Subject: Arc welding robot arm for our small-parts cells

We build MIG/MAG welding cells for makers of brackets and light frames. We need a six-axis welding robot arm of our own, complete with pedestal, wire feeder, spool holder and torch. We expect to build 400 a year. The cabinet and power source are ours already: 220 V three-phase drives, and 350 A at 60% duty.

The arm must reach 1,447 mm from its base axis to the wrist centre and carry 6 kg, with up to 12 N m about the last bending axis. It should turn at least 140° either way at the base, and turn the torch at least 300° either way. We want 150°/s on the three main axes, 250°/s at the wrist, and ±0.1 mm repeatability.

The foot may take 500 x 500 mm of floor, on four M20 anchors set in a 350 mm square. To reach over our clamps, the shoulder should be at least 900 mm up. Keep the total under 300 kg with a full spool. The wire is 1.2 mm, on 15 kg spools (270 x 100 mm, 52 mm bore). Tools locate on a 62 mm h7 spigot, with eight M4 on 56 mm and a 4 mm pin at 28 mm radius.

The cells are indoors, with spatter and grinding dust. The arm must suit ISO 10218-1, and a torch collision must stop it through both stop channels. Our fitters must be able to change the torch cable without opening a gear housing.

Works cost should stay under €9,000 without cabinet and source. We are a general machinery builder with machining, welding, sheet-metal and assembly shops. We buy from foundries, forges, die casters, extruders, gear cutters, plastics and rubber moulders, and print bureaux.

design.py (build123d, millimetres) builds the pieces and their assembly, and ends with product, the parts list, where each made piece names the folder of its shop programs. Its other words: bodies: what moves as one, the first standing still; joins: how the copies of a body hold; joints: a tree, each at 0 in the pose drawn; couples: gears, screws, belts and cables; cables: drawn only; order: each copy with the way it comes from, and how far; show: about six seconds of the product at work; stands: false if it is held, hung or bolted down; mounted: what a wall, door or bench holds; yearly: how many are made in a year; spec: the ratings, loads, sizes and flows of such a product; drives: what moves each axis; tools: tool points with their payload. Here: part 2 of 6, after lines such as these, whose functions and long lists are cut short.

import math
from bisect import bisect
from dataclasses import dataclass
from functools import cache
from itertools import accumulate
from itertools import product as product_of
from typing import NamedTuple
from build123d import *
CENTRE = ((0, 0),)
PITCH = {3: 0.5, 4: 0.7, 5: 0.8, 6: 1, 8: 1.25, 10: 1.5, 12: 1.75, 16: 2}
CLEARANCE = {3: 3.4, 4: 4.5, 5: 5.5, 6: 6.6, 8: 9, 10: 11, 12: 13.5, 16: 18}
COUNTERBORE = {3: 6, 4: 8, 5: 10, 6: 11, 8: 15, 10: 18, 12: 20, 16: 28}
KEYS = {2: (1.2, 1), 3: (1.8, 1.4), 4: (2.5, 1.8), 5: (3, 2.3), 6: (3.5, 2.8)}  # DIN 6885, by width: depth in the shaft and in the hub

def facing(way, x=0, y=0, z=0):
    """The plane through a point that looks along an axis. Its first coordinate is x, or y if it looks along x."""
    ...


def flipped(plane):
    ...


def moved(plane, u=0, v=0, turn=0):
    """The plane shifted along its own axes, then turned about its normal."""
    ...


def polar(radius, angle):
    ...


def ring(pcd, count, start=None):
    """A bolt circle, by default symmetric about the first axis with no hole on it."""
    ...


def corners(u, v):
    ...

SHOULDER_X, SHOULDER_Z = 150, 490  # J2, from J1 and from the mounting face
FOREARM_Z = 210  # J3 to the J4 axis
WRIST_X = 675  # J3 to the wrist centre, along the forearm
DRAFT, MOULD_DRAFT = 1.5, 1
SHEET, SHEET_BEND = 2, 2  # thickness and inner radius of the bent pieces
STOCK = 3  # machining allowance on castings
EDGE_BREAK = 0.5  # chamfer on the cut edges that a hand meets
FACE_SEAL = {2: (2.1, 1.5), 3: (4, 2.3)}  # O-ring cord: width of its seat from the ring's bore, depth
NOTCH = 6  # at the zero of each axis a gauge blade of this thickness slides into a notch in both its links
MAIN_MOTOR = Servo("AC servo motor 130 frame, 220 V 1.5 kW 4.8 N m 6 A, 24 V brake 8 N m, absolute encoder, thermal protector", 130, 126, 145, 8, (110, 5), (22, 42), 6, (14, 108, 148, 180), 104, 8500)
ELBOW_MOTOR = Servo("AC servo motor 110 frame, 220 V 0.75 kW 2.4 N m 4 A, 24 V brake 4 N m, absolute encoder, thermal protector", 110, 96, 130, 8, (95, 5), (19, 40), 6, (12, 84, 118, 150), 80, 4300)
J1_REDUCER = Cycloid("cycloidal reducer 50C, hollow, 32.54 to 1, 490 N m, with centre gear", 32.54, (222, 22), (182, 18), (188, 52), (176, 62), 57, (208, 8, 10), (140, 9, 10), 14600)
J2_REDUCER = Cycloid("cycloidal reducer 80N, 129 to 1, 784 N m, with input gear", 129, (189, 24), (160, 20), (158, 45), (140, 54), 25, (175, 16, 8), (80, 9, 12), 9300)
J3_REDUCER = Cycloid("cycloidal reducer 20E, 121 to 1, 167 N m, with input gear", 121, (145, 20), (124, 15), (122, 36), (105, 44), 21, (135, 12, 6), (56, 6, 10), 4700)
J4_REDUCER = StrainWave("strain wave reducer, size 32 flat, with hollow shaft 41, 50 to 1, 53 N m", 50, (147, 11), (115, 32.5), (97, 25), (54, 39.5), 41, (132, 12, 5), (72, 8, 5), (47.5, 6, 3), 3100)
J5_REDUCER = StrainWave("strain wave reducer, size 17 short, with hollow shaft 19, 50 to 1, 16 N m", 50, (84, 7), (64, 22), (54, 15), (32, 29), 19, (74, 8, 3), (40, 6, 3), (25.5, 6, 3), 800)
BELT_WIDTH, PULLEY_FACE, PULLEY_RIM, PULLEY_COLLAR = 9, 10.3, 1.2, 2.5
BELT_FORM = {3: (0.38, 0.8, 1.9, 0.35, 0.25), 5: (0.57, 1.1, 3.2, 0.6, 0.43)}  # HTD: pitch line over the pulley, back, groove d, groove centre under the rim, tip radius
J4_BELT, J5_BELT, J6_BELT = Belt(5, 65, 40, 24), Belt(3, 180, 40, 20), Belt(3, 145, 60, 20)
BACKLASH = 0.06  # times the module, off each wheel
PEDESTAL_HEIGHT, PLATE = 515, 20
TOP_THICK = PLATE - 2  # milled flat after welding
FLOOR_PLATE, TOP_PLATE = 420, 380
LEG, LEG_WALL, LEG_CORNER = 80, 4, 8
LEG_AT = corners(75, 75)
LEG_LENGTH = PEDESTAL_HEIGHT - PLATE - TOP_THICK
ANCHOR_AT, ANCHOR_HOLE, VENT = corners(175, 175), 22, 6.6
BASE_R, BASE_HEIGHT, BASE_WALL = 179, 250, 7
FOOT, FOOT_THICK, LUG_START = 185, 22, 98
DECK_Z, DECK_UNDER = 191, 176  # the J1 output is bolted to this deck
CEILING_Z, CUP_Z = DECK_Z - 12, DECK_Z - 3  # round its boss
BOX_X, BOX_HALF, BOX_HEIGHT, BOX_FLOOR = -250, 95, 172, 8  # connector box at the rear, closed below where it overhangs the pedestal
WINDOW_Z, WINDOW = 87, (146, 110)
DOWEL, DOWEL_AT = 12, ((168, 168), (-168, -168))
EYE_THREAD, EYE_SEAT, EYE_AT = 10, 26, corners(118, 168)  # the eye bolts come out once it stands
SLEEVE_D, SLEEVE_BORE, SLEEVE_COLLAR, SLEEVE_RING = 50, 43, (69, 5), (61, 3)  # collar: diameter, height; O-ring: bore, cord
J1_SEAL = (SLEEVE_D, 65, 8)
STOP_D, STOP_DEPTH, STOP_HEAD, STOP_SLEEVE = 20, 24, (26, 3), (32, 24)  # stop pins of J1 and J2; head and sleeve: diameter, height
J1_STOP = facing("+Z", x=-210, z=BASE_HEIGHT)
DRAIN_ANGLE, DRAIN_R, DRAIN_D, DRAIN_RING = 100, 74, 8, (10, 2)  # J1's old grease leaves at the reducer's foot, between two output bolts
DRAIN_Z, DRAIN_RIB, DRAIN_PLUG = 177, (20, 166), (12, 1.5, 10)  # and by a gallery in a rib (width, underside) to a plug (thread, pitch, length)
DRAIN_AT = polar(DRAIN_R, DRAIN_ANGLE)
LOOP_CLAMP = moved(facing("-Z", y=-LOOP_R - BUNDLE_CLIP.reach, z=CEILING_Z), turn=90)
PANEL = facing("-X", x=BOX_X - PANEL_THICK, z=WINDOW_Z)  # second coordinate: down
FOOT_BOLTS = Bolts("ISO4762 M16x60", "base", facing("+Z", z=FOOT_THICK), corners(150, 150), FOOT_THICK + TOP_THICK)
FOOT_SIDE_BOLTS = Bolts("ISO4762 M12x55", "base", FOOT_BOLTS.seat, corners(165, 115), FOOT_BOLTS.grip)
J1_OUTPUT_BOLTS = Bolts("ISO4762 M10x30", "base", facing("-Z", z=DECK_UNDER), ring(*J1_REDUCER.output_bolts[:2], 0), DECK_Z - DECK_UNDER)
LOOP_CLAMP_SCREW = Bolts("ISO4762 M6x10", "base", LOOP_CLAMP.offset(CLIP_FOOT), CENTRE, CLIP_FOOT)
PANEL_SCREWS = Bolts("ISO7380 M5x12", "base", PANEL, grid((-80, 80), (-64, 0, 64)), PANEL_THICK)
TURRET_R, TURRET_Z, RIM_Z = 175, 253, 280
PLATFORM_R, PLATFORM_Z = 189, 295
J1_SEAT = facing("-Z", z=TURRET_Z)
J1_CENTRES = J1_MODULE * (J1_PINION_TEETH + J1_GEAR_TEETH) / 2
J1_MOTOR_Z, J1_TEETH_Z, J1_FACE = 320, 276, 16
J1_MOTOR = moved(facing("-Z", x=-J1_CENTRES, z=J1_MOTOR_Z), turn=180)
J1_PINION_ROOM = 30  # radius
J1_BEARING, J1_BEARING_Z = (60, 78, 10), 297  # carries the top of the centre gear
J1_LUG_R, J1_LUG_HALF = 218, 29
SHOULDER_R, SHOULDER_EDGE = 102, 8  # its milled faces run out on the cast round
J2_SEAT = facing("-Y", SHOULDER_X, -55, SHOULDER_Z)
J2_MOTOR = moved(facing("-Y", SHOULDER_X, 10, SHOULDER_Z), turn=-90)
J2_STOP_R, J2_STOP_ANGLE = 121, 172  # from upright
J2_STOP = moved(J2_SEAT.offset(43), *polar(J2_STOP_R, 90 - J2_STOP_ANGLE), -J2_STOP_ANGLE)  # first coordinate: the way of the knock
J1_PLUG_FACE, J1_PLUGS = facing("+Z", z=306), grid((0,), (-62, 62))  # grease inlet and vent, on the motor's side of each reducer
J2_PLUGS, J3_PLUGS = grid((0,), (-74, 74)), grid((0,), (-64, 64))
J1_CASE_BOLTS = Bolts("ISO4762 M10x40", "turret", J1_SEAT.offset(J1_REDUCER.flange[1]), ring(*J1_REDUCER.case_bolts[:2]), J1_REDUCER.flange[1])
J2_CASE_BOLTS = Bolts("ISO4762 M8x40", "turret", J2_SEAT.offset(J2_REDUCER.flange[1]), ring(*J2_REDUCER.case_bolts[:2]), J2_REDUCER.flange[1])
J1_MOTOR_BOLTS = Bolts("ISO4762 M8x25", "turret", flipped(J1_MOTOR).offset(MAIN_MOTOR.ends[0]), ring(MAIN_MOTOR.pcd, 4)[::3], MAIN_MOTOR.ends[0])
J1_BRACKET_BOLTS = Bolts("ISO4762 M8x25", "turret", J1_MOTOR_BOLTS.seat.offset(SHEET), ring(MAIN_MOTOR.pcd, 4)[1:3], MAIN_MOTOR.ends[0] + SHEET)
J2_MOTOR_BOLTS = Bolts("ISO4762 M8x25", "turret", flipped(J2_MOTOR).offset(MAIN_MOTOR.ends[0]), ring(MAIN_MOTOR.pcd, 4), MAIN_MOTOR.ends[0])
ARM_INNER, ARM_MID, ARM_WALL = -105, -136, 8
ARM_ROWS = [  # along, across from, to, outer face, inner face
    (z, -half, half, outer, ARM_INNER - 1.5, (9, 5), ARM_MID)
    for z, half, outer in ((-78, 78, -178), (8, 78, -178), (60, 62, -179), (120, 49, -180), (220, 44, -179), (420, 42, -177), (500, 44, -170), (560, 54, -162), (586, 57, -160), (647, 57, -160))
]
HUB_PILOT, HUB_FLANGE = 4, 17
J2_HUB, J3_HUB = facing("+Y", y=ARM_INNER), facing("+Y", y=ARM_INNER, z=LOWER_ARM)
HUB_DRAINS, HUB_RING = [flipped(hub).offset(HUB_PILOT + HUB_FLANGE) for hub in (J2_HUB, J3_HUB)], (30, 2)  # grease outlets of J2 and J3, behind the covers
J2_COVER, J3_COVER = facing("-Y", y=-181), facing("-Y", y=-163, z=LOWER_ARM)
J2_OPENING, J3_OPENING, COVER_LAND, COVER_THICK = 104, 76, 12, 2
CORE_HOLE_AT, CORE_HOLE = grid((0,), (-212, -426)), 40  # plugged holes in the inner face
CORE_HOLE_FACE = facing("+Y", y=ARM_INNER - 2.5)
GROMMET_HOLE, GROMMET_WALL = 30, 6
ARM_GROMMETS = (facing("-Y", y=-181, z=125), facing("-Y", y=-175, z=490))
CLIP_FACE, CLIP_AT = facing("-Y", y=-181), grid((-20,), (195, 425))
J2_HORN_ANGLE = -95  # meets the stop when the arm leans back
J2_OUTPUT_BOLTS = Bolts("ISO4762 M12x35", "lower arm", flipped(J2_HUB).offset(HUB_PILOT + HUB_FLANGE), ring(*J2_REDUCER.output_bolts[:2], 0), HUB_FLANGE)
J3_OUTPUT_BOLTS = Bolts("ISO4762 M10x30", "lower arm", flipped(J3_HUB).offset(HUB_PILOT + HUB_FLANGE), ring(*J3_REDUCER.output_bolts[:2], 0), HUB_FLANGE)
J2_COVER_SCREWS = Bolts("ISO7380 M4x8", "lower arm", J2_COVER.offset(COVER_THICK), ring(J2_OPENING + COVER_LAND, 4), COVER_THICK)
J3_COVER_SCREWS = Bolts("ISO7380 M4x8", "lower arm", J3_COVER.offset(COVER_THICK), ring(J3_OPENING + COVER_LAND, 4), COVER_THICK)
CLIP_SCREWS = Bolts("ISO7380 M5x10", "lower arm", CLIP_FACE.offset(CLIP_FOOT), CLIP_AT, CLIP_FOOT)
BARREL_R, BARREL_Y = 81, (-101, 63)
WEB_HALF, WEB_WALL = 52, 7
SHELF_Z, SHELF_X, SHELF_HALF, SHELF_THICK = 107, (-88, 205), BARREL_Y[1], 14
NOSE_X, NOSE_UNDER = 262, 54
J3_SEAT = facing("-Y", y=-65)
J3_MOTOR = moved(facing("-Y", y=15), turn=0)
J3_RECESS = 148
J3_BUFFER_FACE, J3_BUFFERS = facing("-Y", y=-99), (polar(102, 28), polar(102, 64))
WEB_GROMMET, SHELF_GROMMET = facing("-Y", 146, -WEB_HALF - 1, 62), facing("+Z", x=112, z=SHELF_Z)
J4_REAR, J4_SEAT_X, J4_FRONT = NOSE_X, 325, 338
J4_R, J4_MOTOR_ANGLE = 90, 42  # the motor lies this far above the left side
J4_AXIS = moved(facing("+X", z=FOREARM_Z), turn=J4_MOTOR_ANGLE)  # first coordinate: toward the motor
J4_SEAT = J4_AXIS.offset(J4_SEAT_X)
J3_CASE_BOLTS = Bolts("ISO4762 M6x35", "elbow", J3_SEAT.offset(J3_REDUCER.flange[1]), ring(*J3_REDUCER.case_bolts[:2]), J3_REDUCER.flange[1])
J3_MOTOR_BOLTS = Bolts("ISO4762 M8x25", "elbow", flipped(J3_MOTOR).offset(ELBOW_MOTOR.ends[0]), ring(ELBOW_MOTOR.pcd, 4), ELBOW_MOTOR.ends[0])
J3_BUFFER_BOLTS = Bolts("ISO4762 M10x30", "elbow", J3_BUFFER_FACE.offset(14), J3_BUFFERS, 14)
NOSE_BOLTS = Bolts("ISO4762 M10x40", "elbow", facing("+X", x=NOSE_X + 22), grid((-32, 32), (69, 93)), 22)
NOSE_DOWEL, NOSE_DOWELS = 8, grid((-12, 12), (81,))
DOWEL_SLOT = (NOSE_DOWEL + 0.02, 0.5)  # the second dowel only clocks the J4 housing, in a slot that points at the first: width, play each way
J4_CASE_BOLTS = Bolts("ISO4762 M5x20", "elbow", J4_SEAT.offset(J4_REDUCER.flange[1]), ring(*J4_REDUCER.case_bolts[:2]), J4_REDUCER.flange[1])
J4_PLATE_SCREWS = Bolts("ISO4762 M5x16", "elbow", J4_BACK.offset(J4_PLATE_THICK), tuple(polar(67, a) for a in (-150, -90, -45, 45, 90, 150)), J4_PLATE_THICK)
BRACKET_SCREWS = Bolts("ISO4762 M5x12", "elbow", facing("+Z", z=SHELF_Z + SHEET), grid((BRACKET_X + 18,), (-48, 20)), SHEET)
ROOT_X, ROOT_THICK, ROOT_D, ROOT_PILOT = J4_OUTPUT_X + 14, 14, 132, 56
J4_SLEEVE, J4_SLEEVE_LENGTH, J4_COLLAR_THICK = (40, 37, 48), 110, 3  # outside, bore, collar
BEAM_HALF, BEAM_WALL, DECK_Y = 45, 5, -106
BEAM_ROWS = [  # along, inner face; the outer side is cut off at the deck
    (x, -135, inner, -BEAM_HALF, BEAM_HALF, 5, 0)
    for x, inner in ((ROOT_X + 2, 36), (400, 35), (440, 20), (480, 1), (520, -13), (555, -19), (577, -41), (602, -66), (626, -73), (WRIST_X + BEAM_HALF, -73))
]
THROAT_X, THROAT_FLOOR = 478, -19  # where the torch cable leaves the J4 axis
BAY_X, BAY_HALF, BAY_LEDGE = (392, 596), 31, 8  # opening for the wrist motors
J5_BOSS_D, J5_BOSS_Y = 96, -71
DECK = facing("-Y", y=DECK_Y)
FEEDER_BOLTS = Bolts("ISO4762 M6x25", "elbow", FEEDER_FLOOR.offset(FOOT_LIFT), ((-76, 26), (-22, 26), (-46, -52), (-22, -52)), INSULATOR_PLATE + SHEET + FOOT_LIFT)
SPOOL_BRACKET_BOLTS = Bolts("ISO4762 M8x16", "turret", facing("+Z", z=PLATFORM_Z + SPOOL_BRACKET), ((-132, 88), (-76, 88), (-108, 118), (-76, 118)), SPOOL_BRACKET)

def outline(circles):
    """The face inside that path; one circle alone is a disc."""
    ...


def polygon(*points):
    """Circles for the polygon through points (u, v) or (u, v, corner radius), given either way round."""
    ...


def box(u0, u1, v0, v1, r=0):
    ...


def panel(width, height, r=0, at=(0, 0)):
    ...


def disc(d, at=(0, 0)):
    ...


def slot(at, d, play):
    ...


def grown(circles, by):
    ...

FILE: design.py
# ---------------------------------------------------------------- solid features, used inside a BuildPart


def pad(plane, circles, height, draft=0, edge=0, mode=Mode.ADD):
    """Extrudes an outline from the plane, with draft, and with its far edge rounded."""
    with BuildPart(mode=Mode.PRIVATE) as prism:
        extrude(plane * outline(circles), amount=abs(height), dir=plane.z_dir * math.copysign(1, height), taper=draft)
        if edge:
            fillet(prism.faces().sort_by(Axis(plane.origin, plane.z_dir * height))[-1].edges(), edge)
    add(prism.part, mode=mode)


def spin(profile, plane=Plane.XY, at=CENTRE, mode=Mode.ADD):
    """Revolves points (radius, height[, corner radius]) about the plane's normal, at each place."""
    with BuildPart(mode=Mode.PRIVATE) as round_piece:
        revolve(Plane.XZ * outline(polygon(*profile)), Axis.Z)
    add([plane.location * Pos(*place) * round_piece.part for place in at], mode=mode)


def rod(d, low, high, plane=Plane.XY, at=CENTRE, mode=Mode.ADD):
    spin([(0, low), (d / 2, low), (d / 2, high), (0, high)], plane, at, mode)


def boss(plane, d, low, high, edge=2, at=CENTRE, mode=Mode.ADD):
    """A cast boss, d across at low, that narrows by the draft toward high."""
    top = d / 2 - abs(high - low) * math.tan(math.radians(DRAFT))
    spin([(0, low), (d / 2, low), (top, high, edge), (0, high)], plane, at, mode)


def blend(part, radius, low, high):
    """Fillets the hollow edges that lie between the corners low and high."""

    def hollow(edge):
        normals = [f.normal_at(edge @ 0.5) for f in part.faces() if edge in f.edges()]
        return len(normals) == 2 and normals[0].dot(normals[1]) < 0.97 and part.is_inside(edge @ 0.5 + (normals[0] - normals[1]).normalized() * 0.3)

    within = [edge for edge in part.edges() if all(a <= v <= b for t in (0, 0.5, 1) for a, v, b in zip(low, edge @ t, high))]
    fillet([edge for edge in within if edge.length > 3 and hollow(edge)], radius)


def hexagon(across_flats, low, high, mode=Mode.ADD):
    pad(Plane.XY.offset(low), polygon(*ring(across_flats / math.cos(math.pi / 6), 6, 0)), high - low, mode=mode)


# ---------------------------------------------------------------- machined features; each is also noted in CUTS, from which the programs are written


class Cut(NamedTuple):
    """A feature that opens toward its plane's normal. shape is a diameter, an outline or a profile."""

    kind: str
    plane: Plane
    shape: object
    depth: float = 0
    at: tuple = CENTRE
    extra: object = None


CUTS = []
DRILL_POINT, JIG_POINT = 0.18, 0.3  # of the diameter, at 140 degrees and at 118
LEAD_IN = 0.6
REAM_STOCK, REAM_RUN = 0.2, 1  # the drill before a reamer is so much smaller, and deeper


def turn(profile):
    """The turned blank, about z."""
    CUTS.append(Cut("turn", Plane.XY, profile))
    spin(profile)


def turned_groove(d, root, z, width):
    """A square groove from the diameter d to root, inside or outside."""
    CUTS.append(Cut("groove", Plane.XY.offset(z), (d, root), width))
    spin([(d / 2, z - width / 2), (root / 2, z - width / 2), (root / 2, z + width / 2), (d / 2, z + width / 2)], mode=Mode.SUBTRACT)


def blank(plane, circles, thickness):
    """A milled plate under the plane."""
    CUTS.append(Cut("blank", plane, circles, thickness))
    pad(plane, circles, -thickness)


def keyway(d, key, low, high):
    """The keyway in a bore of diameter d, DIN 6885, on the +x side."""
    reach = d / 2 + KEYS[key][1]
    CUTS.append(Cut("keyway", Plane.XY, (key, reach), extra=(low, high)))
    pad(Plane.XY.offset(low), box(0, reach, -key / 2, key / 2), high - low, mode=Mode.SUBTRACT)


def face(plane, circles, stock=2 * STOCK, hollow=0):
    """Takes the stock off a free-standing pad, whose middle is open by hollow."""
    CUTS.append(Cut("face", plane, circles, stock, extra=hollow))
    pad(plane, circles, stock, mode=Mode.SUBTRACT)


def pocket(plane, circles, depth):
    CUTS.append(Cut("pocket", plane, circles, depth))
    pad(plane, circles, -depth, mode=Mode.SUBTRACT)


def keyseat(key):
    depth = KEYS[key.width][0]
    pocket(key.floor.offset(depth), key.circles, depth)


def zero_notch(plane, r, angle=0, depth=NOTCH):
    """A radial slot for the gauge blade, with its middle at r from the plane's origin."""
    pocket(moved(plane, turn=angle), slot((r, 0), NOTCH, NOTCH), depth)


def stop_socket(plane):
    bore(plane, STOP_D, STOP_DEPTH + 1)


def bore(plane, d, depth, cored=0, at=CENTRE, fit=True):
    """A flat-bottomed bore, opened up from a cored hole; a fit is H7 and has a lead-in."""
    CUTS.append(Cut("bore" if fit else "recess", plane, d, depth, at, cored))
    mouth = [(d / 2, -LEAD_IN), (d / 2 + LEAD_IN, 0)] if fit else [(d / 2, 0)]
    spin([(0, -depth), (d / 2, -depth), *mouth, (0, 0)], plane, at, Mode.SUBTRACT)


def lead_in(plane, d):
    """The chamfer at the far end of a through bore, or at the mouth of a recess."""
    CUTS.append(Cut("lead-in", plane, d))
    spin([(0, -LEAD_IN), (d / 2, -LEAD_IN), (d / 2 + LEAD_IN, 0), (0, 0)], plane, mode=Mode.SUBTRACT)


def break_edge(part, plane):
    """Chamfers the longest outline that lies in the plane."""
    faces = [f for f in part.faces().filter_by(plane) if abs(plane.to_local_coords(f.center()).Z) < 1e-4]
    rim = max((f.outer_wire() for f in faces), key=lambda wire: wire.length)
    CUTS.append(Cut("break", plane, rim))
    chamfer(rim.edges(), EDGE_BREAK)


def break_flange_edge(part, foot):
    """Chamfers the outline of a flange's inner face, from the plane foot upward: a cutter can't follow it into the bend."""
    low, high = (split(part, foot, keep, mode=Mode.PRIVATE) for keep in (Keep.BOTTOM, Keep.TOP))
    inner = high.faces().filter_by(lambda f: f.normal_at().dot(foot.x_dir) > 0.999)[0]
    rim = Wire([e for e in inner.outer_wire().edges() if foot.to_local_coords(e.center()).Z > 1e-4])
    CUTS.append(Cut("break", Plane(inner), rim))
    add(low + high.solid().chamfer(EDGE_BREAK, None, rim.edges()), mode=Mode.REPLACE)


def o_ring_seat(plane, o_ring, cored):
    """The recess for a face seal; gives the plane of its floor."""
    width, depth = FACE_SEAL[o_ring[1]]
    bore(plane, o_ring[0] + 2 * width, depth, cored, fit=False)
    return plane.offset(-depth)


def spot_face(plane, d, at, height):
    """Cuts a flat seat down to the plane, from height above it."""
    CUTS.append(Cut("spot", plane, d, height, at))
    rod(d, 0, height, plane, at, Mode.SUBTRACT)


def drill(plane, d, depth, at=CENTRE, tip=DRILL_POINT):
    CUTS.append(Cut("drill", plane, d, depth, at))
    spin([(0, -depth - tip * d), (d / 2, -depth), (d / 2, 0), (0, 0)], plane, at, Mode.SUBTRACT)


def finished_hole(plane, d, depth, core, end, at):
    spin([(0, -end - DRILL_POINT * core), (core / 2, -end), (core / 2, -depth), (d / 2, -depth), (d / 2, 0), (0, 0)], plane, at, Mode.SUBTRACT)


def ream(plane, d, depth, at=CENTRE, run=REAM_RUN):
    CUTS.append(Cut("ream", plane, d, depth, at, run))
    finished_hole(plane, d, depth, d - REAM_STOCK, depth + run, at)


def tap_drill(d, pitch):
    return round(d - pitch, 1)


def tap(plane, d, depth, at=CENTRE, pitch=None):
    """A thread of that depth, with its tap drill two pitches deeper. Through holes are given two and a half pitches more than the wall."""
    pitch = pitch or PITCH[d]
    CUTS.append(Cut("tap", plane, d, depth, at, pitch))
    finished_hole(plane, d, depth, tap_drill(d, pitch), depth + 2 * pitch, at)


def thread_depth(bolts):
    return math.ceil(bolts.length - bolts.grip + 2 * PITCH[bolts.d])


def tap_for(bolts, mouth=None, through=0):
    tap(mouth or bolts.mouth, bolts.d, through + 2.5 * PITCH[bolts.d] if through else thread_depth(bolts), bolts.at)


def clear_for(bolts, seat=None, sunk=0, through=None):
    """Clearance holes, under counterbores or spot faces that are sunk deep."""
    seat = seat or bolts.seat
    if sunk:
        spot_face(seat, COUNTERBORE[bolts.d], bolts.at, sunk)
    drill(seat, CLEARANCE[bolts.d], (through or bolts.grip) + 0.5, bolts.at)


def cut_out(plane, circles, thickness):
    """A laser cut through the sheet that lies under the plane."""
    pad(plane, circles, -thickness, mode=Mode.SUBTRACT)


def cut_holes(plane, d, at, thickness):
    rod(d, -thickness, 0, plane, at, Mode.SUBTRACT)


def flange(start, end, up, circles, thickness=SHEET, radius=SHEET_BEND):
    """A square bend at the edge start-end of a sheet's outer face, which lies to the left of that edge when seen from up.

    circles is the flange's outline: along the edge from start, and up from the end of the bend.
    """
    start, up = Vector(start), Vector(up)
    along, reach = (Vector(end) - start).normalized(), radius + thickness
    out = along.cross(up)
    outer = Plane(start + (out + up) * reach, x_dir=along, z_dir=out)
    CUTS.append(Cut("bend", outer, (start, Vector(end)), thickness, extra=radius))
    strip = Plane(start, x_dir=along, z_dir=-out) * outline(box(0, (Vector(end) - start).length, -thickness, 0))
    add(Solid.revolve(strip, 90, Axis(start + up * reach, -along)))
    pad(outer, circles, -thickness)


def gear_teeth(module, teeth, low, high):
    """Cuts involute teeth, 20 degrees, into a blank about z; a tooth points along x."""
    CUTS.append(Cut("hob", Plane.XY, (module, teeth), extra=(low, high)))
    pitch_r = module * teeth / 2
    base_r, root_r, tip_r = pitch_r * math.cos(math.radians(20)), pitch_r - 1.25 * module, pitch_r + 1.05 * module

    def flank(r, side):
        roll = math.acos(min(base_r / r, 1))
        half = (math.pi / 2 - BACKLASH) / teeth + math.tan(math.radians(20)) - math.radians(20) - math.tan(roll) + roll
        return polar(r, 180 / teeth + side * (180 / teeth - math.degrees(half)))

    start_r = max(base_r, root_r + 0.3 * module)
    with BuildSketch(Plane.XY.offset(low)) as gap:
        with BuildLine():
            for side in (-1, 1):
                Line(flank(root_r, side), flank(start_r, side))
                ThreePointArc(*(flank(r, side) for r in (start_r, (start_r + pitch_r) / 2 + 0.3 * module, tip_r)))
            Line(flank(root_r, -1), flank(root_r, 1))
            Polyline(flank(tip_r, -1), polar(tip_r + module, 180 / teeth), flank(tip_r, 1))
        make_face()
    cutter = extrude(gap.sketch, amount=high - low, dir=(0, 0, 1), mode=Mode.PRIVATE)
    add([Rot(0, 0, 360 * k / teeth) * cutter for k in range(teeth)], mode=Mode.SUBTRACT)


def pulley_radius(belt, teeth):
    return belt.radius(teeth) - BELT_FORM[belt.pitch][0]


def pulley_teeth(belt, teeth, low, high):
    """Cuts the HTD form from above: round grooves, and flanks that flare into rounded tips."""
    (d, sunk, tip), rim = BELT_FORM[belt.pitch][2:], pulley_radius(belt, teeth)
    low_r, tip_r, apart = rim - sunk, rim - tip, d / 2 + tip + 0.02
    aside = math.degrees(math.acos((low_r**2 + tip_r**2 - apart**2) / (2 * low_r * tip_r)))
    form = [(*polar(radius, 360 * k / teeth + angle), r) for k in range(teeth) for radius, angle, r in ((tip_r, -aside, tip), (low_r, 0, -d / 2), (tip_r, aside, tip))]
    CUTS.append(Cut("grooves", Plane.XY.offset(high), d, high - low, ring(2 * low_r, teeth, 0), (rim, tip, aside)))
    with BuildPart(mode=Mode.PRIVATE) as gaps:
        rod(2 * (rim + PULLEY_COLLAR) + 1, low, high)
        pad(Plane.XY.offset(low), form, high - low, mode=Mode.SUBTRACT)
    add(gaps.part, mode=Mode.SUBTRACT)


# ---------------------------------------------------------------- sculpted bodies


def section(x, y0, y1, z0, z1, n, mid, slope):
    """The outline across X at x: y0 to y1 wide at height mid, z0 to z1 high; n is how full it is above and below mid."""
    y, half, edges = (y0 + y1) / 2, (y1 - y0) / 2, []
    for high, power in zip((z1 - mid, z0 - mid), n):
        if abs(high) < 1e-6:
            edges.append(Edge.make_line((x, y1, mid), (x, y0, mid)))
            continue
        lean = min(slope * abs(high), 0.6 * half)
        turns = [k * math.pi / 400 for k in range(401)]
        rise = [abs(math.sin(t)) ** (2 / power) if 0 < k < 400 else 0 for k, t in enumerate(turns)]
        fine = [Vector(x, y + (half - lean * r) * math.copysign(abs(math.cos(t)) ** (2 / power), math.cos(t)), mid + high * r) for t, r in zip(turns, rise)]
        run = [0, *accumulate((b - a).length for a, b in zip(fine, fine[1:]))]
        spots = [(bisect(run, run[-1] * k / 12) - 1, run[-1] * k / 12) for k in range(1, 12)]
        points = [fine[0], *(fine[i] + (fine[i + 1] - fine[i]) * ((s - run[i]) / (run[i + 1] - run[i])) for i, s in spots), fine[-1]]
        ways = [Vector(0, -lean, way * high).normalized() * (run[-1] / 12) for way in (1, -1)]
        edges.append(Edge.make_spline(points, ways, parameters=list(range(13)), scale=False))
    return Wire(edges)


def barrel_end(row, depth, axis):
    """Rows that close an end as a barrel about "y" or "z", which narrows a little at its tip."""
    x, y0, y1, z0, z1, n, mid = row
    y, rows = (y0 + y1) / 2, []
    for f in (0.12, 0.2, 0.3, 0.4, 0.5, 0.6, 0.7, 0.8, 0.87, 0.93, 0.97, 0.99, 1):
        tip = 1 - (1 - f) ** 4 * 1.1
        fy, fz = (tip, f) if axis == "y" else (f, tip)
        rows.append((x + depth * (1 - math.sqrt(1 - f * f)), y + (y0 - y) * fy, y + (y1 - y) * fy, mid + (z0 - mid) * fz, mid + (z1 - mid) * fz, n, mid))
    return rows


def evened(rows):
    """Rows at even steps, on curves that pass through the given ones and never overshoot them."""
    flat = [(*r[:5], *(r[5] if isinstance(r[5], tuple) else (r[5], r[5])), r[6]) for r in rows]
    steps = [math.hypot(b[0] - a[0], max(abs(v - u) for u, v in zip(a[1:5], b[1:5]))) for a, b in zip(flat, flat[1:])]
    rates = [[(v - u) / h for u, v in zip(a, b)] for a, b, h in zip(flat, flat[1:], steps)]
    slopes = [rates[0], *([2 * p * q / (p + q) if p * q > 0 else 0 for p, q in zip(a, b)] for a, b in zip(rates, rates[1:])), rates[-1]]
    out, count = [], min(max(round(sum(steps) / 12), 20), 48)
    for i in range(count):
        s, k = i * sum(steps) / (count - 1), 0
        while k < len(steps) - 1 and s > steps[k]:
            s, k = s - steps[k], k + 1
        t, h = s / steps[k], steps[k]
        r = [(1 + 2 * t) * (1 - t) ** 2 * a + t * (1 - t) ** 2 * h * p + t * t * (3 - 2 * t) * b + t * t * (t - 1) * h * q for a, b, p, q in zip(flat[k], flat[k + 1], slopes[k], slopes[k + 1])]
        out.append((*r[:5], (r[5], r[6]), r[7]))
    return out


def sculpted(rows, at=Plane.XY, wall=0, start=None, end=None):
    """A smooth solid along the plane's X through rows (x, y0, y1, z0, z1, n, mid), drafted both ways from mid.

    start and end, (radius, "y" or "z"), close it as barrels. With wall it is the room inside; a flat side stays open.
    """
    if wall:
        near = [(rows[max(k - 1, 0)], rows[min(k + 1, len(rows) - 1)]) for k in range(len(rows))]
        rows = [[r[0], *(r[i] + wall * math.hypot(1, (b[i] - a[i]) / (b[0] - a[0])) * (1 if i % 2 else -1) for i in range(1, 5)), *r[5:]] for r, (a, b) in zip(rows, near)]
        rows = [(*r[:3], r[6] - 1, *r[4:6], r[6] - 1) if r[3] > r[6] else r for r in rows]
    for way, how in ((1, start), (-1, end)):
        first, *rest = rows[::way]
        first = (first[0] + way * wall, *first[1:])
        rows = ((barrel_end(first, way * (how[0] - wall), how[1]) if how else [first]) + rest)[::way]
    rows = evened(rows)
    near = [(rows[max(k - 1, 0)], rows[min(k + 1, len(rows) - 1)]) for k in range(len(rows))]
    steep = [min(math.hypot(1, max(abs(b[1] - a[1]), abs(b[2] - a[2])) / (b[0] - a[0])), 4) for a, b in near]
    return Solid.make_loft([at * section(*r, math.tan(math.radians(DRAFT + 0.5)) * s) for r, s in zip(rows, steep)])


UPRIGHT = Plane((0, 0, 0), x_dir=(0, 0, 1), z_dir=(0, 1, 0))  # a body along z, parted square to y

# ---------------------------------------------------------------- pedestal


def make_floor_plate():
    with BuildPart() as plate:
        pad(Plane.XY, panel(FLOOR_PLATE, FLOOR_PLATE, 15), PLATE)
        cut_holes(Plane.XY.offset(PLATE), ANCHOR_HOLE, ANCHOR_AT, PLATE)
        break_edge(plate.part, Plane.XY.offset(PLATE))
    return plate.part


def make_leg():
    with BuildPart() as leg:
        with BuildSketch():
            RectangleRounded(LEG, LEG, LEG_CORNER)
            RectangleRounded(LEG - 2 * LEG_WALL, LEG - 2 * LEG_WALL, LEG_CORNER - LEG_WALL, mode=Mode.SUBTRACT)
        extrude(amount=LEG_LENGTH)
    return leg.part


def make_top_plate():
    with BuildPart() as plate:
        pad(Plane.XY, panel(TOP_PLATE, TOP_PLATE, 15), -TOP_THICK)
        drill(facing("-Z", z=-TOP_THICK), VENT, PLATE + 0.5, LEG_AT)  # the legs breathe while they are welded
        for bolts in (FOOT_BOLTS, FOOT_SIDE_BOLTS):
            clear_for(bolts, Plane.XY, through=TOP_THICK)
        ream(Plane.XY, DOWEL, 13, DOWEL_AT, run=0.1)
        for side in (facing("-Z", z=-TOP_THICK), Plane.XY):
            break_edge(plate.part, side)
    return plate.part


# ---------------------------------------------------------------- base


def drum_radius(z):
    return BASE_R - (z + STOCK) * math.tan(math.radians(DRAFT))


DRAIN_PORT = Plane((*polar(drum_radius(DRAIN_Z - DRAIN_PLUG[0]), DRAIN_ANGLE), DRAIN_Z), z_dir=(*polar(1, DRAIN_ANGLE), 0))


@cache
def base_outside():
    low, top = Plane.XY.offset(-STOCK), BASE_HEIGHT + STOCK
    seat_r = J1_REDUCER.output[0] / 2
    with BuildPart() as base:
        spin([(0, -STOCK), (FOOT, -STOCK), (FOOT - 0.4, 12, 3), (drum_radius(12), 12, 2), (drum_radius(top), top), (0, top)])
        for x, y in corners(1, 1):  # bolt lugs, with a boss between them
            pad(low, box(x * LUG_START, x * FOOT, y * LUG_START, y * FOOT, 20), FOOT_THICK + STOCK + 2, DRAFT, 3)
        boss(low, 44, 0, 21, 4, ((FOOT - 16, 0), (0, FOOT - 16), (0, 16 - FOOT)))
        pad(low, box(BOX_X - 5.8, -120, -BOX_HALF, BOX_HALF, 10), BOX_HEIGHT + STOCK, DRAFT, 6)
        pad(Plane.XY.offset(BOX_HEIGHT - 8), [(J1_STOP.origin.X, 0, 23), (-176, 0, 14)], top - BOX_HEIGHT + 8, DRAFT)  # post of the J1 stop
        blend(base.part, 2, (BOX_X, -BOX_HALF - 1, 11), (-140, BOX_HALF + 1, top + 1))
        cup = drum_radius(top) - BASE_WALL
        spin([(0, DECK_Z + STOCK), (seat_r - STOCK, DECK_Z + STOCK), (seat_r - 2, DECK_Z + 7), (seat_r + 8, DECK_Z + 7), (seat_r + 14, CUP_Z, 5), (cup - 2, CUP_Z, 6), (cup, top), (0, top)], mode=Mode.SUBTRACT)
    return base.part


@cache
def base_room():
    with BuildPart() as room:
        spin([(0, -STOCK), (BASE_R - 18, -STOCK), (BASE_R - 17, 8, 3), (drum_radius(18) - BASE_WALL, 18, 6), (drum_radius(CEILING_Z) - BASE_WALL, CEILING_Z, 8), (104, CEILING_Z, 8), (88, DECK_UNDER - 2, 8), (22, DECK_UNDER - 2), (22, DECK_Z + STOCK), (0, DECK_Z + STOCK)])
        pad(moved(Plane.XY.offset(CEILING_Z), turn=DRAIN_ANGLE), [(r, 0, DRAIN_RIB[0] / 2) for r in (DRAIN_R - 4, BASE_R)], DRAIN_RIB[1] - CEILING_Z, DRAFT, 6, Mode.SUBTRACT)
        pad(Plane.XY.offset(BOX_FLOOR), box(BOX_X + 11, -110, 8 - BOX_HALF, BOX_HALF - 8, 10), BOX_HEIGHT - BOX_FLOOR - 9, DRAFT, 6)
        pad(PANEL.offset(5), panel(*WINDOW, 10), -28)
    return room.part


def make_base():
    under = facing("-Z")
    with BuildPart() as base:
        add(base_outside())
        add(base_room(), mode=Mode.SUBTRACT)
        face(under, box(BOX_X - 10, FOOT + 10, -FOOT - 10, FOOT + 10))
        ream(under, DOWEL, 14, tuple((x, -y) for x, y in DOWEL_AT))
        spot_face(J1_OUTPUT_BOLTS.seat, COUNTERBORE[10], J1_OUTPUT_BOLTS.at, 4)
        for bolts in (FOOT_BOLTS, FOOT_SIDE_BOLTS):
            drill(under, CLEARANCE[bolts.d], FOOT_THICK + 3, bolts.at)
            spot_face(bolts.seat, COUNTERBORE[bolts.d], bolts.at, 3)
        tap(under, EYE_THREAD, FOOT_THICK + 6, EYE_AT)
        spot_face(FOOT_BOLTS.seat, EYE_SEAT, EYE_AT, 3)
        face(facing("+Z", z=BASE_HEIGHT), disc(2 * BASE_R), STOCK, hollow=2 * BASE_R - 40)
        face(J1_STOP, slot((14, 0), 48, 14), STOCK)
        stop_socket(J1_STOP)
        zero_notch(facing("+Z", z=BASE_HEIGHT), drum_radius(BASE_HEIGHT) - BASE_WALL / 2, -90)
        face(facing("+Z", z=DECK_Z + 4), disc(J1_REDUCER.output[0] + 32), STOCK, hollow=J1_REDUCER.output[0] - 10)
        bore(facing("+Z", z=DECK_Z + 4), J1_REDUCER.output[0], 4, cored=44)
        bore(facing("+Z", z=DECK_Z), SLEEVE_COLLAR[0] + 0.1, SLEEVE_COLLAR[1], cored=44, fit=False)
        bore(facing("+Z", z=DECK_Z - SLEEVE_COLLAR[1]), SLEEVE_D, DECK_Z - DECK_UNDER - SLEEVE_COLLAR[1] + 3, cored=44)
        drill(facing("+Z", z=DECK_Z), CLEARANCE[10], DECK_Z - DECK_UNDER + 3, J1_OUTPUT_BOLTS.at)
        drill(o_ring_seat(facing("+Z", *DRAIN_AT, DECK_Z), DRAIN_RING, 0), DRAIN_D, DECK_Z - DRAIN_Z)
        tap(DRAIN_PORT, DRAIN_PLUG[0], DRAIN_PLUG[2] + 4, pitch=DRAIN_PLUG[1])
        drill(DRAIN_PORT, tap_drill(*DRAIN_PLUG[:2]), BASE_R - DRAIN_R - 3, tip=JIG_POINT)
        tap_for(LOOP_CLAMP_SCREW, flipped(LOOP_CLAMP).offset(CUP_Z - CEILING_Z), through=CUP_Z - CEILING_Z)
        face(PANEL_SCREWS.mouth, panel(2 * BOX_HALF + 10, BOX_HEIGHT + 3))
        tap_for(PANEL_SCREWS)
    return base.part


# ---------------------------------------------------------------- turret


def both_ways(circles, low, high, edge=0):
    """A side view, extruded with draft to both sides of a parting at y = 0."""
    pad(Plane.XZ, circles, -low, DRAFT, edge)
    pad(Plane.XZ, circles, -high, DRAFT, edge)


def barrel(plane, r, back, front, edge=3):
    """A cast barrel along the plane's normal, widest at the plane."""
    slope = math.tan(math.radians(DRAFT))
    spin([(0, back), (r + back * slope, back, edge), (r, 0), (r - front * slope, front, edge), (0, front)], plane)


SHOULDER = facing("+Y", x=SHOULDER_X, z=SHOULDER_Z)
COLUMN_ROWS = [(z, x0, x1, y0, y1, 4, 0) for z, x0, x1, y0, y1 in ((262, 42, 171, -54, 66), (300, 42, 172, -54, 66), (335, 46, 181, -53, 48), (370, 54, 200, -52, 24), (405, 62, 220, -51, 9), (440, 72, 226, -50, 8))]


@cache
def turret_outside():
    low = Plane.XY.offset(TURRET_Z - STOCK)
    with BuildPart() as turret:
        spin([(0, TURRET_Z - STOCK), (TURRET_R, TURRET_Z - STOCK), (TURRET_R, RIM_Z, 6), (132, RIM_Z + 6, 10), (112, 305, 10), (0, 309)])
        pad(low, polygon((-40, -136, 6), (-36, 0), (-40, 136, 6), (-112, 136, 20), (-170, 88, 60), (-PLATFORM_R - 4, 0, 170), (-170, -88, 60), (-112, -136, 20)), PLATFORM_Z + STOCK - low.origin.Z)
        pad(Plane.XY.offset(RIM_Z), panel(136, 136, 10, (-J1_CENTRES, 0)), J1_MOTOR_Z + STOCK - RIM_Z)  # seat of the J1 motor
        blend(turret.part, 4, (-TURRET_R, -TURRET_R, RIM_Z + 4), (0, TURRET_R, J1_MOTOR_Z + STOCK + 1))
        pad(low, polygon((160, -J1_LUG_HALF), (J1_LUG_R - 1, -J1_LUG_HALF, 5), (J1_LUG_R, 0), (J1_LUG_R - 1, J1_LUG_HALF, 5), (160, J1_LUG_HALF)), RIM_Z - 6 - low.origin.Z)
        add(sculpted(COLUMN_ROWS, UPRIGHT))
        barrel(SHOULDER, SHOULDER_R, J2_SEAT.origin.Y - STOCK, J2_MOTOR.origin.Y + STOCK, SHOULDER_EDGE)
        blend(turret.part, 5, (30, -TURRET_R, RIM_Z - 1), (TURRET_R, TURRET_R, J1_MOTOR_Z))
        pad(J2_STOP.offset(-62), slot((0, 0), 34, 11), 62 + STOCK, DRAFT, 2)  # post of the J2 stop, long in the way of the knock
        rod(J1_BEARING[1] + 18, RIM_Z, J1_MOTOR_Z + STOCK)
    return turret.part


@cache
def turret_room():
    low, top, pinion = TURRET_Z - STOCK, J1_MOTOR_Z + STOCK, ((-J1_CENTRES, 0),)
    seat_r, mouth, floor = J1_BEARING[1] / 2 - STOCK, J1_BEARING_Z - STOCK, J1_BEARING_Z + J1_BEARING[2] - STOCK
    with BuildPart() as room:
        spin([(120, low), (167, low), (167, RIM_Z - 7, 6), (120, RIM_Z - 1, 6)])  # under the rim
        rod(2 * (J1_PINION_ROOM + 7), low, RIM_Z, at=pinion, mode=Mode.SUBTRACT)  # the wall that keeps the grease in
        spin([(0, low), (88, low), (88, 297, 5), (seat_r + 14, 298, 3), (seat_r + 10, mouth, 2), (seat_r, mouth), (seat_r, floor, 2), (27, floor), (27, top), (0, top)])  # gear room
        spin([(0, 262), (J1_PINION_ROOM, 262, 4), (J1_PINION_ROOM, 303), (52, 305, 4), (52, top), (0, top)], at=pinion)
        pad(Plane.XY.offset(RIM_Z - 10), polygon((-174, 0, 100), (-158, -66, 6), (-126, -60, 6), (-142, 0, 100), (-126, 60, 6), (-158, 66, 6)), 19, DRAFT, 4)  # under the J1 motor
        add(sculpted(COLUMN_ROWS[:4] + [(384, 60, 206, -52, 18, 4, 0)], UPRIGHT, wall=9) - Solid.make_cylinder(120, RIM_Z + 4) - Solid.make_cylinder(97, 308) - Solid.make_cylinder(SHOULDER_R - 4, 200, SHOULDER.offset(-100)))
        spin([(0, -58), (77, -58), (77, -12, 5), (52, -12), (52, 13), (0, 13)], SHOULDER)  # grease room of J2
    return room.part

def make_turret():
    top, seat, left = facing("+Z", z=J1_MOTOR_Z), facing("-Z", z=J1_BEARING_Z), flipped(J2_MOTOR)
    with BuildPart() as turret:
        add(turret_outside())
        add(turret_room(), mode=Mode.SUBTRACT)
        face(J1_SEAT, box(-PLATFORM_R - 6, J1_LUG_R + 2, -TURRET_R - 2, TURRET_R + 2), STOCK)
        break_edge(turret.part, J1_SEAT)
        bore(J1_SEAT, J1_REDUCER.spigot[0], J1_REDUCER.spigot[1] + 1, cored=176)
        tap_for(J1_CASE_BOLTS)
        zero_notch(J1_SEAT, TURRET_R - 4, 90)
        bore(seat.offset(STOCK + 1), J1_BEARING[1] + 26, STOCK + 1, cored=J1_BEARING[1] - 2 * STOCK, fit=False)
        bore(seat, J1_BEARING[1] - 0.02, J1_BEARING[2], cored=54)  # a light press fit
        bore(seat.offset(-J1_BEARING[2]), J1_BEARING[1] - 5, 1, cored=54, fit=False)  # clears the inner ring
        face(top, panel(140, 140, 0, (-J1_CENTRES, 0)), STOCK)
        bore(top.offset(STOCK), J1_SEAL[1] + 8, STOCK, cored=54, fit=False)
        bore(o_ring_seat(flipped(J1_MOTOR), MAIN_MOTOR.o_ring, 104), MAIN_MOTOR.spigot[0], MAIN_MOTOR.spigot[1], cored=104)
        bore(top, *J1_SEAL[1:], cored=54)  # lip seal round the sleeve
        tap_for(J1_MOTOR_BOLTS)
        tap_for(J1_BRACKET_BOLTS)
        spot_face(J1_PLUG_FACE, 16, J1_PLUGS, 4)
        tap(J1_PLUG_FACE, 10, 12, J1_PLUGS, 1)
        pocket(facing("+Z", z=PLATFORM_Z + 12), box(-170, -54, 73, 162, 11), 12)
        tap_for(SPOOL_BRACKET_BOLTS)
        bore(J2_SEAT.offset(STOCK), 2 * SHOULDER_R, STOCK, cored=154, fit=False)
        bore(J2_SEAT, J2_REDUCER.spigot[0], J2_REDUCER.spigot[1] + 1, cored=154)
        tap_for(J2_CASE_BOLTS)
        zero_notch(J2_SEAT, SHOULDER_R - 1)
        face(J2_STOP, slot((0, 0), 38, 11), STOCK)
        stop_socket(J2_STOP)
        bore(left.offset(STOCK + 2), 2 * SHOULDER_R, STOCK + 2, cored=104, fit=False)
        bore(J2_MOTOR.offset(23), MAIN_MOTOR.spigot[0], 27, cored=104)  # bored in line with the reducer's seat
        lead_in(o_ring_seat(left, MAIN_MOTOR.o_ring, 104), MAIN_MOTOR.spigot[0])
        tap_for(J2_MOTOR_BOLTS)
        tap(left, 10, 25, J2_PLUGS, 1)
    return turret.part


# ---------------------------------------------------------------- lower arm

ARM_ENDS = {"start": (78, "z"), "end": (57, "z")}
ARM_HUBS = ((J2_HUB, J2_REDUCER, J2_COVER, J2_OPENING), (J3_HUB, J3_REDUCER, J3_COVER, J3_OPENING))


@cache
def lower_arm_outside():
    mid = facing("+Y", y=ARM_MID)
    with BuildPart() as arm:
        add(sculpted(ARM_ROWS, UPRIGHT, **ARM_ENDS))
        for hub, reducer, cover, opening in ARM_HUBS:
            boss(hub, reducer.output[0] + 13, ARM_MID - ARM_INNER, STOCK)
            boss(cover, opening + 2 * COVER_LAND + 2, -20, STOCK)
        for seat in ARM_GROMMETS:
            boss(seat, GROMMET_HOLE + 16, -10, 2)
        boss(CLIP_FACE, 20, -10, 2, at=CLIP_AT)
        u, v = polar(J2_STOP_R, 90 - J2_HORN_ANGLE)
        for height in (ARM_INNER - ARM_MID - 2, -6):  # stop horn
            pad(mid, [(u, -v, 15), (u / 2, -v / 2, 24)], height, DRAFT, 3)
    return arm.part


@cache
def lower_arm_room():
    with BuildPart() as room:
        add(sculpted(ARM_ROWS, UPRIGHT, ARM_WALL, **ARM_ENDS))
        for hub, reducer, cover, opening in ARM_HUBS:
            rod(reducer.output[0] + 8, -HUB_PILOT - HUB_FLANGE - 1.5, 0, hub, mode=Mode.SUBTRACT)
            rod(opening + 2 * COVER_LAND, -12, 0, cover, mode=Mode.SUBTRACT)
            rod(opening, -20, STOCK, cover)
        rod(CORE_HOLE - 6, -16, 2, CORE_HOLE_FACE, CORE_HOLE_AT)
        boss(CLIP_FACE, 20, 0, -18, at=CLIP_AT, mode=Mode.SUBTRACT)
    return room.part


def make_lower_arm():
    with BuildPart() as arm:
        add(lower_arm_outside())
        add(lower_arm_room(), mode=Mode.SUBTRACT)
        for seat in ARM_GROMMETS:
            bore(seat.offset(2), GROMMET_HOLE + 18, 2, fit=False)
            bore(seat, GROMMET_HOLE, 18, fit=False)
        for (hub, reducer, cover, opening), bolts, screws in zip(ARM_HUBS, (J2_OUTPUT_BOLTS, J3_OUTPUT_BOLTS), (J2_COVER_SCREWS, J3_COVER_SCREWS)):
            face(hub, disc(reducer.output[0] + 14), STOCK)
            bore(hub, reducer.output[0], HUB_PILOT)
            tap(o_ring_seat(hub.offset(-HUB_PILOT), HUB_RING, 0), 10, HUB_FLANGE + 3, pitch=1)
            spot_face(bolts.seat, COUNTERBORE[10], CENTRE, 3)
            drill(hub.offset(-HUB_PILOT), CLEARANCE[bolts.d], HUB_FLANGE + 3, bolts.at)
            spot_face(bolts.seat, COUNTERBORE[bolts.d], bolts.at, 3)
            face(cover, disc(opening + 2 * COVER_LAND + 2), STOCK, hollow=opening)
            tap_for(screws)
        zero_notch(J2_HUB, J2_REDUCER.output[0] / 2 + 6, 0, 8)
        zero_notch(J3_HUB, J3_REDUCER.output[0] / 2 + 6, 180, 8)
        bore(CORE_HOLE_FACE.offset(2), CORE_HOLE + 6, 2, cored=CORE_HOLE - 6, at=CORE_HOLE_AT, fit=False)
        bore(CORE_HOLE_FACE, CORE_HOLE, 10, cored=CORE_HOLE - 6, at=CORE_HOLE_AT, fit=False)
        spot_face(CLIP_FACE, 22, CLIP_AT, 2)
        tap_for(CLIP_SCREWS)
    return arm.part


# ---------------------------------------------------------------- elbow


@cache
def elbow_outside():
    top = SHELF_Z - 4
    with BuildPart() as elbow:
        both_ways([(0, 0, 76), (204, NOSE_UNDER + 16, 16), (204, top - 16, 16), (-62, top - 12, 12)], -WEB_HALF, WEB_HALF, 8)
        both_ways(box(180, NOSE_X + STOCK + 1, NOSE_UNDER - 1, SHELF_Z + STOCK, 8), 4 - WEB_HALF, WEB_HALF - 4, 5)
        both_ways(box(*SHELF_X, SHELF_Z - SHELF_THICK, SHELF_Z + STOCK + 1, 5), -SHELF_HALF, SHELF_HALF, 2)
        barrel(facing("+Y"), BARREL_R, *BARREL_Y, edge=2)
        for x, z in J3_BUFFERS:
            pad(Plane.XZ.offset(WEB_HALF - 12), [(x, z, 14), (0.72 * x, 0.72 * z, 12)], STOCK + 12 - WEB_HALF - J3_BUFFER_FACE.origin.Y, DRAFT)
        boss(WEB_GROMMET, GROMMET_HOLE + 16, -6, 2)
    return elbow.part


@cache
def elbow_room():
    seat, motor = J3_SEAT.origin.Y - STOCK, J3_MOTOR.origin.Y + STOCK
    with BuildPart() as room:
        spin([(0, BARREL_Y[0]), (71, BARREL_Y[0]), (71, seat, 2), (59, seat), (59, -44, 3), (72, -42, 5), (72, -6, 5), (45, -6), (45, motor), (72, motor, 2), (72, BARREL_Y[1]), (0, BARREL_Y[1])], facing("+Y"))
        with BuildPart():  # the cable way inside the web
            hollow = polygon((82, -16, 8), (226, 72, 5), (226, SHELF_Z - 10, 5), (72, SHELF_Z - 10, 8), (92, 30, 30))
            both_ways(hollow, WEB_WALL - WEB_HALF, WEB_HALF - WEB_WALL, 4)
        rod(GROMMET_HOLE - 4, -14, 2, WEB_GROMMET)
        rod(GROMMET_HOLE - 4, -14, STOCK + 1, SHELF_GROMMET)
    return room.part


def make_elbow():
    left, nose = flipped(J3_MOTOR), NOSE_BOLTS.mouth
    with BuildPart() as elbow:
        add(elbow_outside())
        add(elbow_room(), mode=Mode.SUBTRACT)
        bore(facing("-Y", y=BARREL_Y[0]), J3_RECESS - 1, J3_SEAT.origin.Y - BARREL_Y[0], cored=118, fit=False)
        lead_in(facing("-Y", y=BARREL_Y[0]), J3_RECESS - 1)
        bore(J3_SEAT, J3_REDUCER.spigot[0], J3_REDUCER.spigot[1] + 1, cored=118)
        tap_for(J3_CASE_BOLTS)
        zero_notch(facing("-Y", y=BARREL_Y[0]), BARREL_R - 4, 180)
        for place in J3_BUFFERS:
            pocket(J3_BUFFER_FACE.offset(STOCK), [(*place, 17), (0.66 * place[0], 0.66 * place[1], 17)], STOCK)
        tap_for(J3_BUFFER_BOLTS)
        spot_face(WEB_GROMMET, GROMMET_HOLE + 17, CENTRE, 2)
        bore(WEB_GROMMET, GROMMET_HOLE, 12, cored=GROMMET_HOLE - 4, fit=False)
        bore(facing("+Y", y=BARREL_Y[1]), J3_RECESS, BARREL_Y[1] - J3_MOTOR.origin.Y, cored=90, fit=False)
        lead_in(facing("+Y", y=BARREL_Y[1]), J3_RECESS)
        bore(J3_MOTOR.offset(22), ELBOW_MOTOR.spigot[0], 26, cored=90)  # bored in line with the reducer's seat
        lead_in(o_ring_seat(left, ELBOW_MOTOR.o_ring, 90), ELBOW_MOTOR.spigot[0])
        tap_for(J3_MOTOR_BOLTS)
        tap(left, 10, 24, J3_PLUGS, 1)
        face(facing("+Z", z=SHELF_Z), box(SHELF_X[0] - 2, NOSE_X + 6, -SHELF_HALF - 2, SHELF_HALF + 2), STOCK + 2)
        bore(SHELF_GROMMET, GROMMET_HOLE, 12, cored=GROMMET_HOLE - 4, fit=False)
        tap_for(FEEDER_BOLTS)
        tap_for(BRACKET_SCREWS)
        face(nose, box(-WEB_HALF, WEB_HALF, NOSE_UNDER - 2, SHELF_Z + 2), STOCK + 2)
        break_edge(elbow.part, facing("+Z", z=SHELF_Z))
        tap_for(NOSE_BOLTS)
        ream(nose, NOSE_DOWEL, 13, NOSE_DOWELS, run=0.1)
    return elbow.part


def j4_motor_place():
    return polar(J4_BELT.centres, J4_MOTOR_ANGLE)


@cache
def j4_housing_outside():
    rear, (y, z) = facing("+X", x=J4_REAR - STOCK, z=FOREARM_Z), j4_motor_place()
    foot = NOSE_UNDER + 24 - FOREARM_Z
    with BuildPart() as housing:
        pad(rear, [(0, 0, J4_R)], J4_FRONT - J4_REAR + STOCK, DRAFT, 5)
        pad(rear, [(0, 0, J4_R - 6), (y, z, 41)], 45, DRAFT, 6)  # belt case
        pad(rear, [(0, 0, J4_R - 3), (-30, foot, 26), (30, foot, 26)], 58, DRAFT, 8)  # foot
        blend(housing.part, 5, (0, -J4_R, NOSE_UNDER + 30), (J4_FRONT, 2 * J4_R, 2 * FOREARM_Z))
    return housing.part


@cache
def j4_housing_room():
    rear = J4_AXIS.offset(J4_REAR - STOCK)
    seat, floor = J4_SEAT_X + STOCK, J4_SEAT_X - J4_REDUCER.spigot[1] - 2
    with BuildPart() as room:
        pad(rear, [(0, 0, 46), (J4_BELT.centres, 0, 29)], 34, DRAFT, 4)
        spin([(0, floor - 6), (44, floor - 6), (55, floor + 2, 3), (55, seat), (72, seat, 2), (72, J4_FRONT), (0, J4_FRONT)], J4_AXIS)
    return room.part


def make_j4_housing():
    rear, (locating, clocking) = facing("-X", x=J4_REAR), ((y, -z) for y, z in NOSE_DOWELS)
    with BuildPart() as housing:
        add(j4_housing_outside())
        add(j4_housing_room(), mode=Mode.SUBTRACT)
        face(rear, box(-J4_R - 2, 106, -FOREARM_Z - 100, -140), STOCK + 1)
        tap_for(J4_PLATE_SCREWS)
        face(rear, box(-78, 78, -142, 8 - NOSE_UNDER), STOCK + 1)
        break_edge(housing.part, rear)
        ream(rear, NOSE_DOWEL, 13, (locating,))
        pocket(rear, slot(clocking, *DOWEL_SLOT), 13)
        bore(J4_AXIS.offset(J4_FRONT), J4_REDUCER.flange[0] + 2, J4_FRONT - J4_SEAT_X, cored=110, fit=False)
        lead_in(J4_AXIS.offset(J4_FRONT), J4_REDUCER.flange[0] + 2)
        bore(J4_SEAT, J4_REDUCER.spigot[0], J4_REDUCER.spigot[1] + 1.5, cored=88)
        tap_for(J4_CASE_BOLTS)
        zero_notch(J4_AXIS.offset(J4_FRONT), J4_R - 6, -J4_MOTOR_ANGLE, 8)
        drill(rear, CLEARANCE[NOSE_BOLTS.d], NOSE_BOLTS.grip + 0.5, tuple((y, -z) for y, z in NOSE_BOLTS.at))
        spot_face(NOSE_BOLTS.seat, COUNTERBORE[NOSE_BOLTS.d], NOSE_BOLTS.at, 34)
    return housing.part


# ---------------------------------------------------------------- forearm

ROOT = facing("-X", x=ROOT_X)
THROAT_WINDOW = [(406, 0, 21), (THROAT_X - 18, 0, 12)]
SCOOP, SCOOP_DEPTH = polygon((400, 8, 5), (400, 50), (545, 50), (545, -30)), 3  # a long, pointed hollow on each shoulder of the beam
SCOOP_FOOT = ((390, 24), (555, 42))  # its lower edge: along, height


def scoops(margin, depth):
    """The beam's skin to that depth, over the two scoops and a margin round them."""
    with BuildPart() as skin:
        for way in (1, -1):
            pad(Plane.XY.offset(way * (BEAM_HALF + 1)), grown(SCOOP, margin), -way * 30, DRAFT)
        pad(facing("-Y", y=60), polygon(*((x, way * (z - margin)) for way in (1, -1) for x, z in SCOOP_FOOT[::way])), 120, mode=Mode.SUBTRACT)
        add(sculpted(BEAM_ROWS, wall=depth, end=(BEAM_HALF, "y")), mode=Mode.SUBTRACT)
    return skin.part


@cache
def forearm_outside():
    with BuildPart() as beam:
        add(sculpted(BEAM_ROWS, end=(BEAM_HALF, "y")))
        add(scoops(0, SCOOP_DEPTH), mode=Mode.SUBTRACT)
        rod(J5_BOSS_D, DECK_Y - STOCK - 1 - J5_BOSS_Y, 2, facing("+Y", x=WRIST_X, y=J5_BOSS_Y))
        pad(DECK.offset(STOCK), box(ROOT_X - 10, WRIST_X + 60, -60, 60), 40, mode=Mode.SUBTRACT)
        spin([(0, STOCK + 1), (ROOT_D / 2, STOCK - 1, 2), (ROOT_D / 2, -ROOT_THICK - 1.5, 2), (0, -ROOT_THICK - 4)], ROOT)
    return beam.part


@cache
def forearm_rooms():
    """The bay of the wrist motors, and the throat through which the torch cable leaves."""
    hollow, top = sculpted(BEAM_ROWS, wall=BEAM_WALL, end=(BEAM_HALF, "y")) - scoops(BEAM_WALL, BEAM_WALL + SCOOP_DEPTH), Plane.XY.offset(-BEAM_HALF)
    with BuildPart() as bay:
        add(hollow)
        pad(top, polygon((ROOT_X + 12, DECK_Y + BAY_LEDGE, 4), (WRIST_X - 54, DECK_Y + BAY_LEDGE, 4), (WRIST_X - 54, 50), (THROAT_X + BEAM_WALL, 50), (THROAT_X + BEAM_WALL, THROAT_FLOOR - BEAM_WALL, 8), (ROOT_X + 12, THROAT_FLOOR - BEAM_WALL, 4)), 2 * BEAM_HALF, mode=Mode.INTERSECT)
        pad(DECK.offset(STOCK), box(*BAY_X, -BAY_HALF, BAY_HALF, 8), -STOCK - BAY_LEDGE - 3)
        rod(J5_REDUCER.spigot[0] - 5, DECK_Y - STOCK - J5_BOSS_Y, 2, facing("+Y", x=WRIST_X, y=J5_BOSS_Y))
    with BuildPart() as throat:
        add(hollow)
        pad(top, box(ROOT_X + 12, THROAT_X, THROAT_FLOOR, 50, 4), 2 * BEAM_HALF, mode=Mode.INTERSECT)
        pad(facing("+Y", y=THROAT_FLOOR + 3), THROAT_WINDOW, 60)
        rod(J4_SLEEVE[0], -20, STOCK + 1, ROOT)
    return bay.part, throat.part
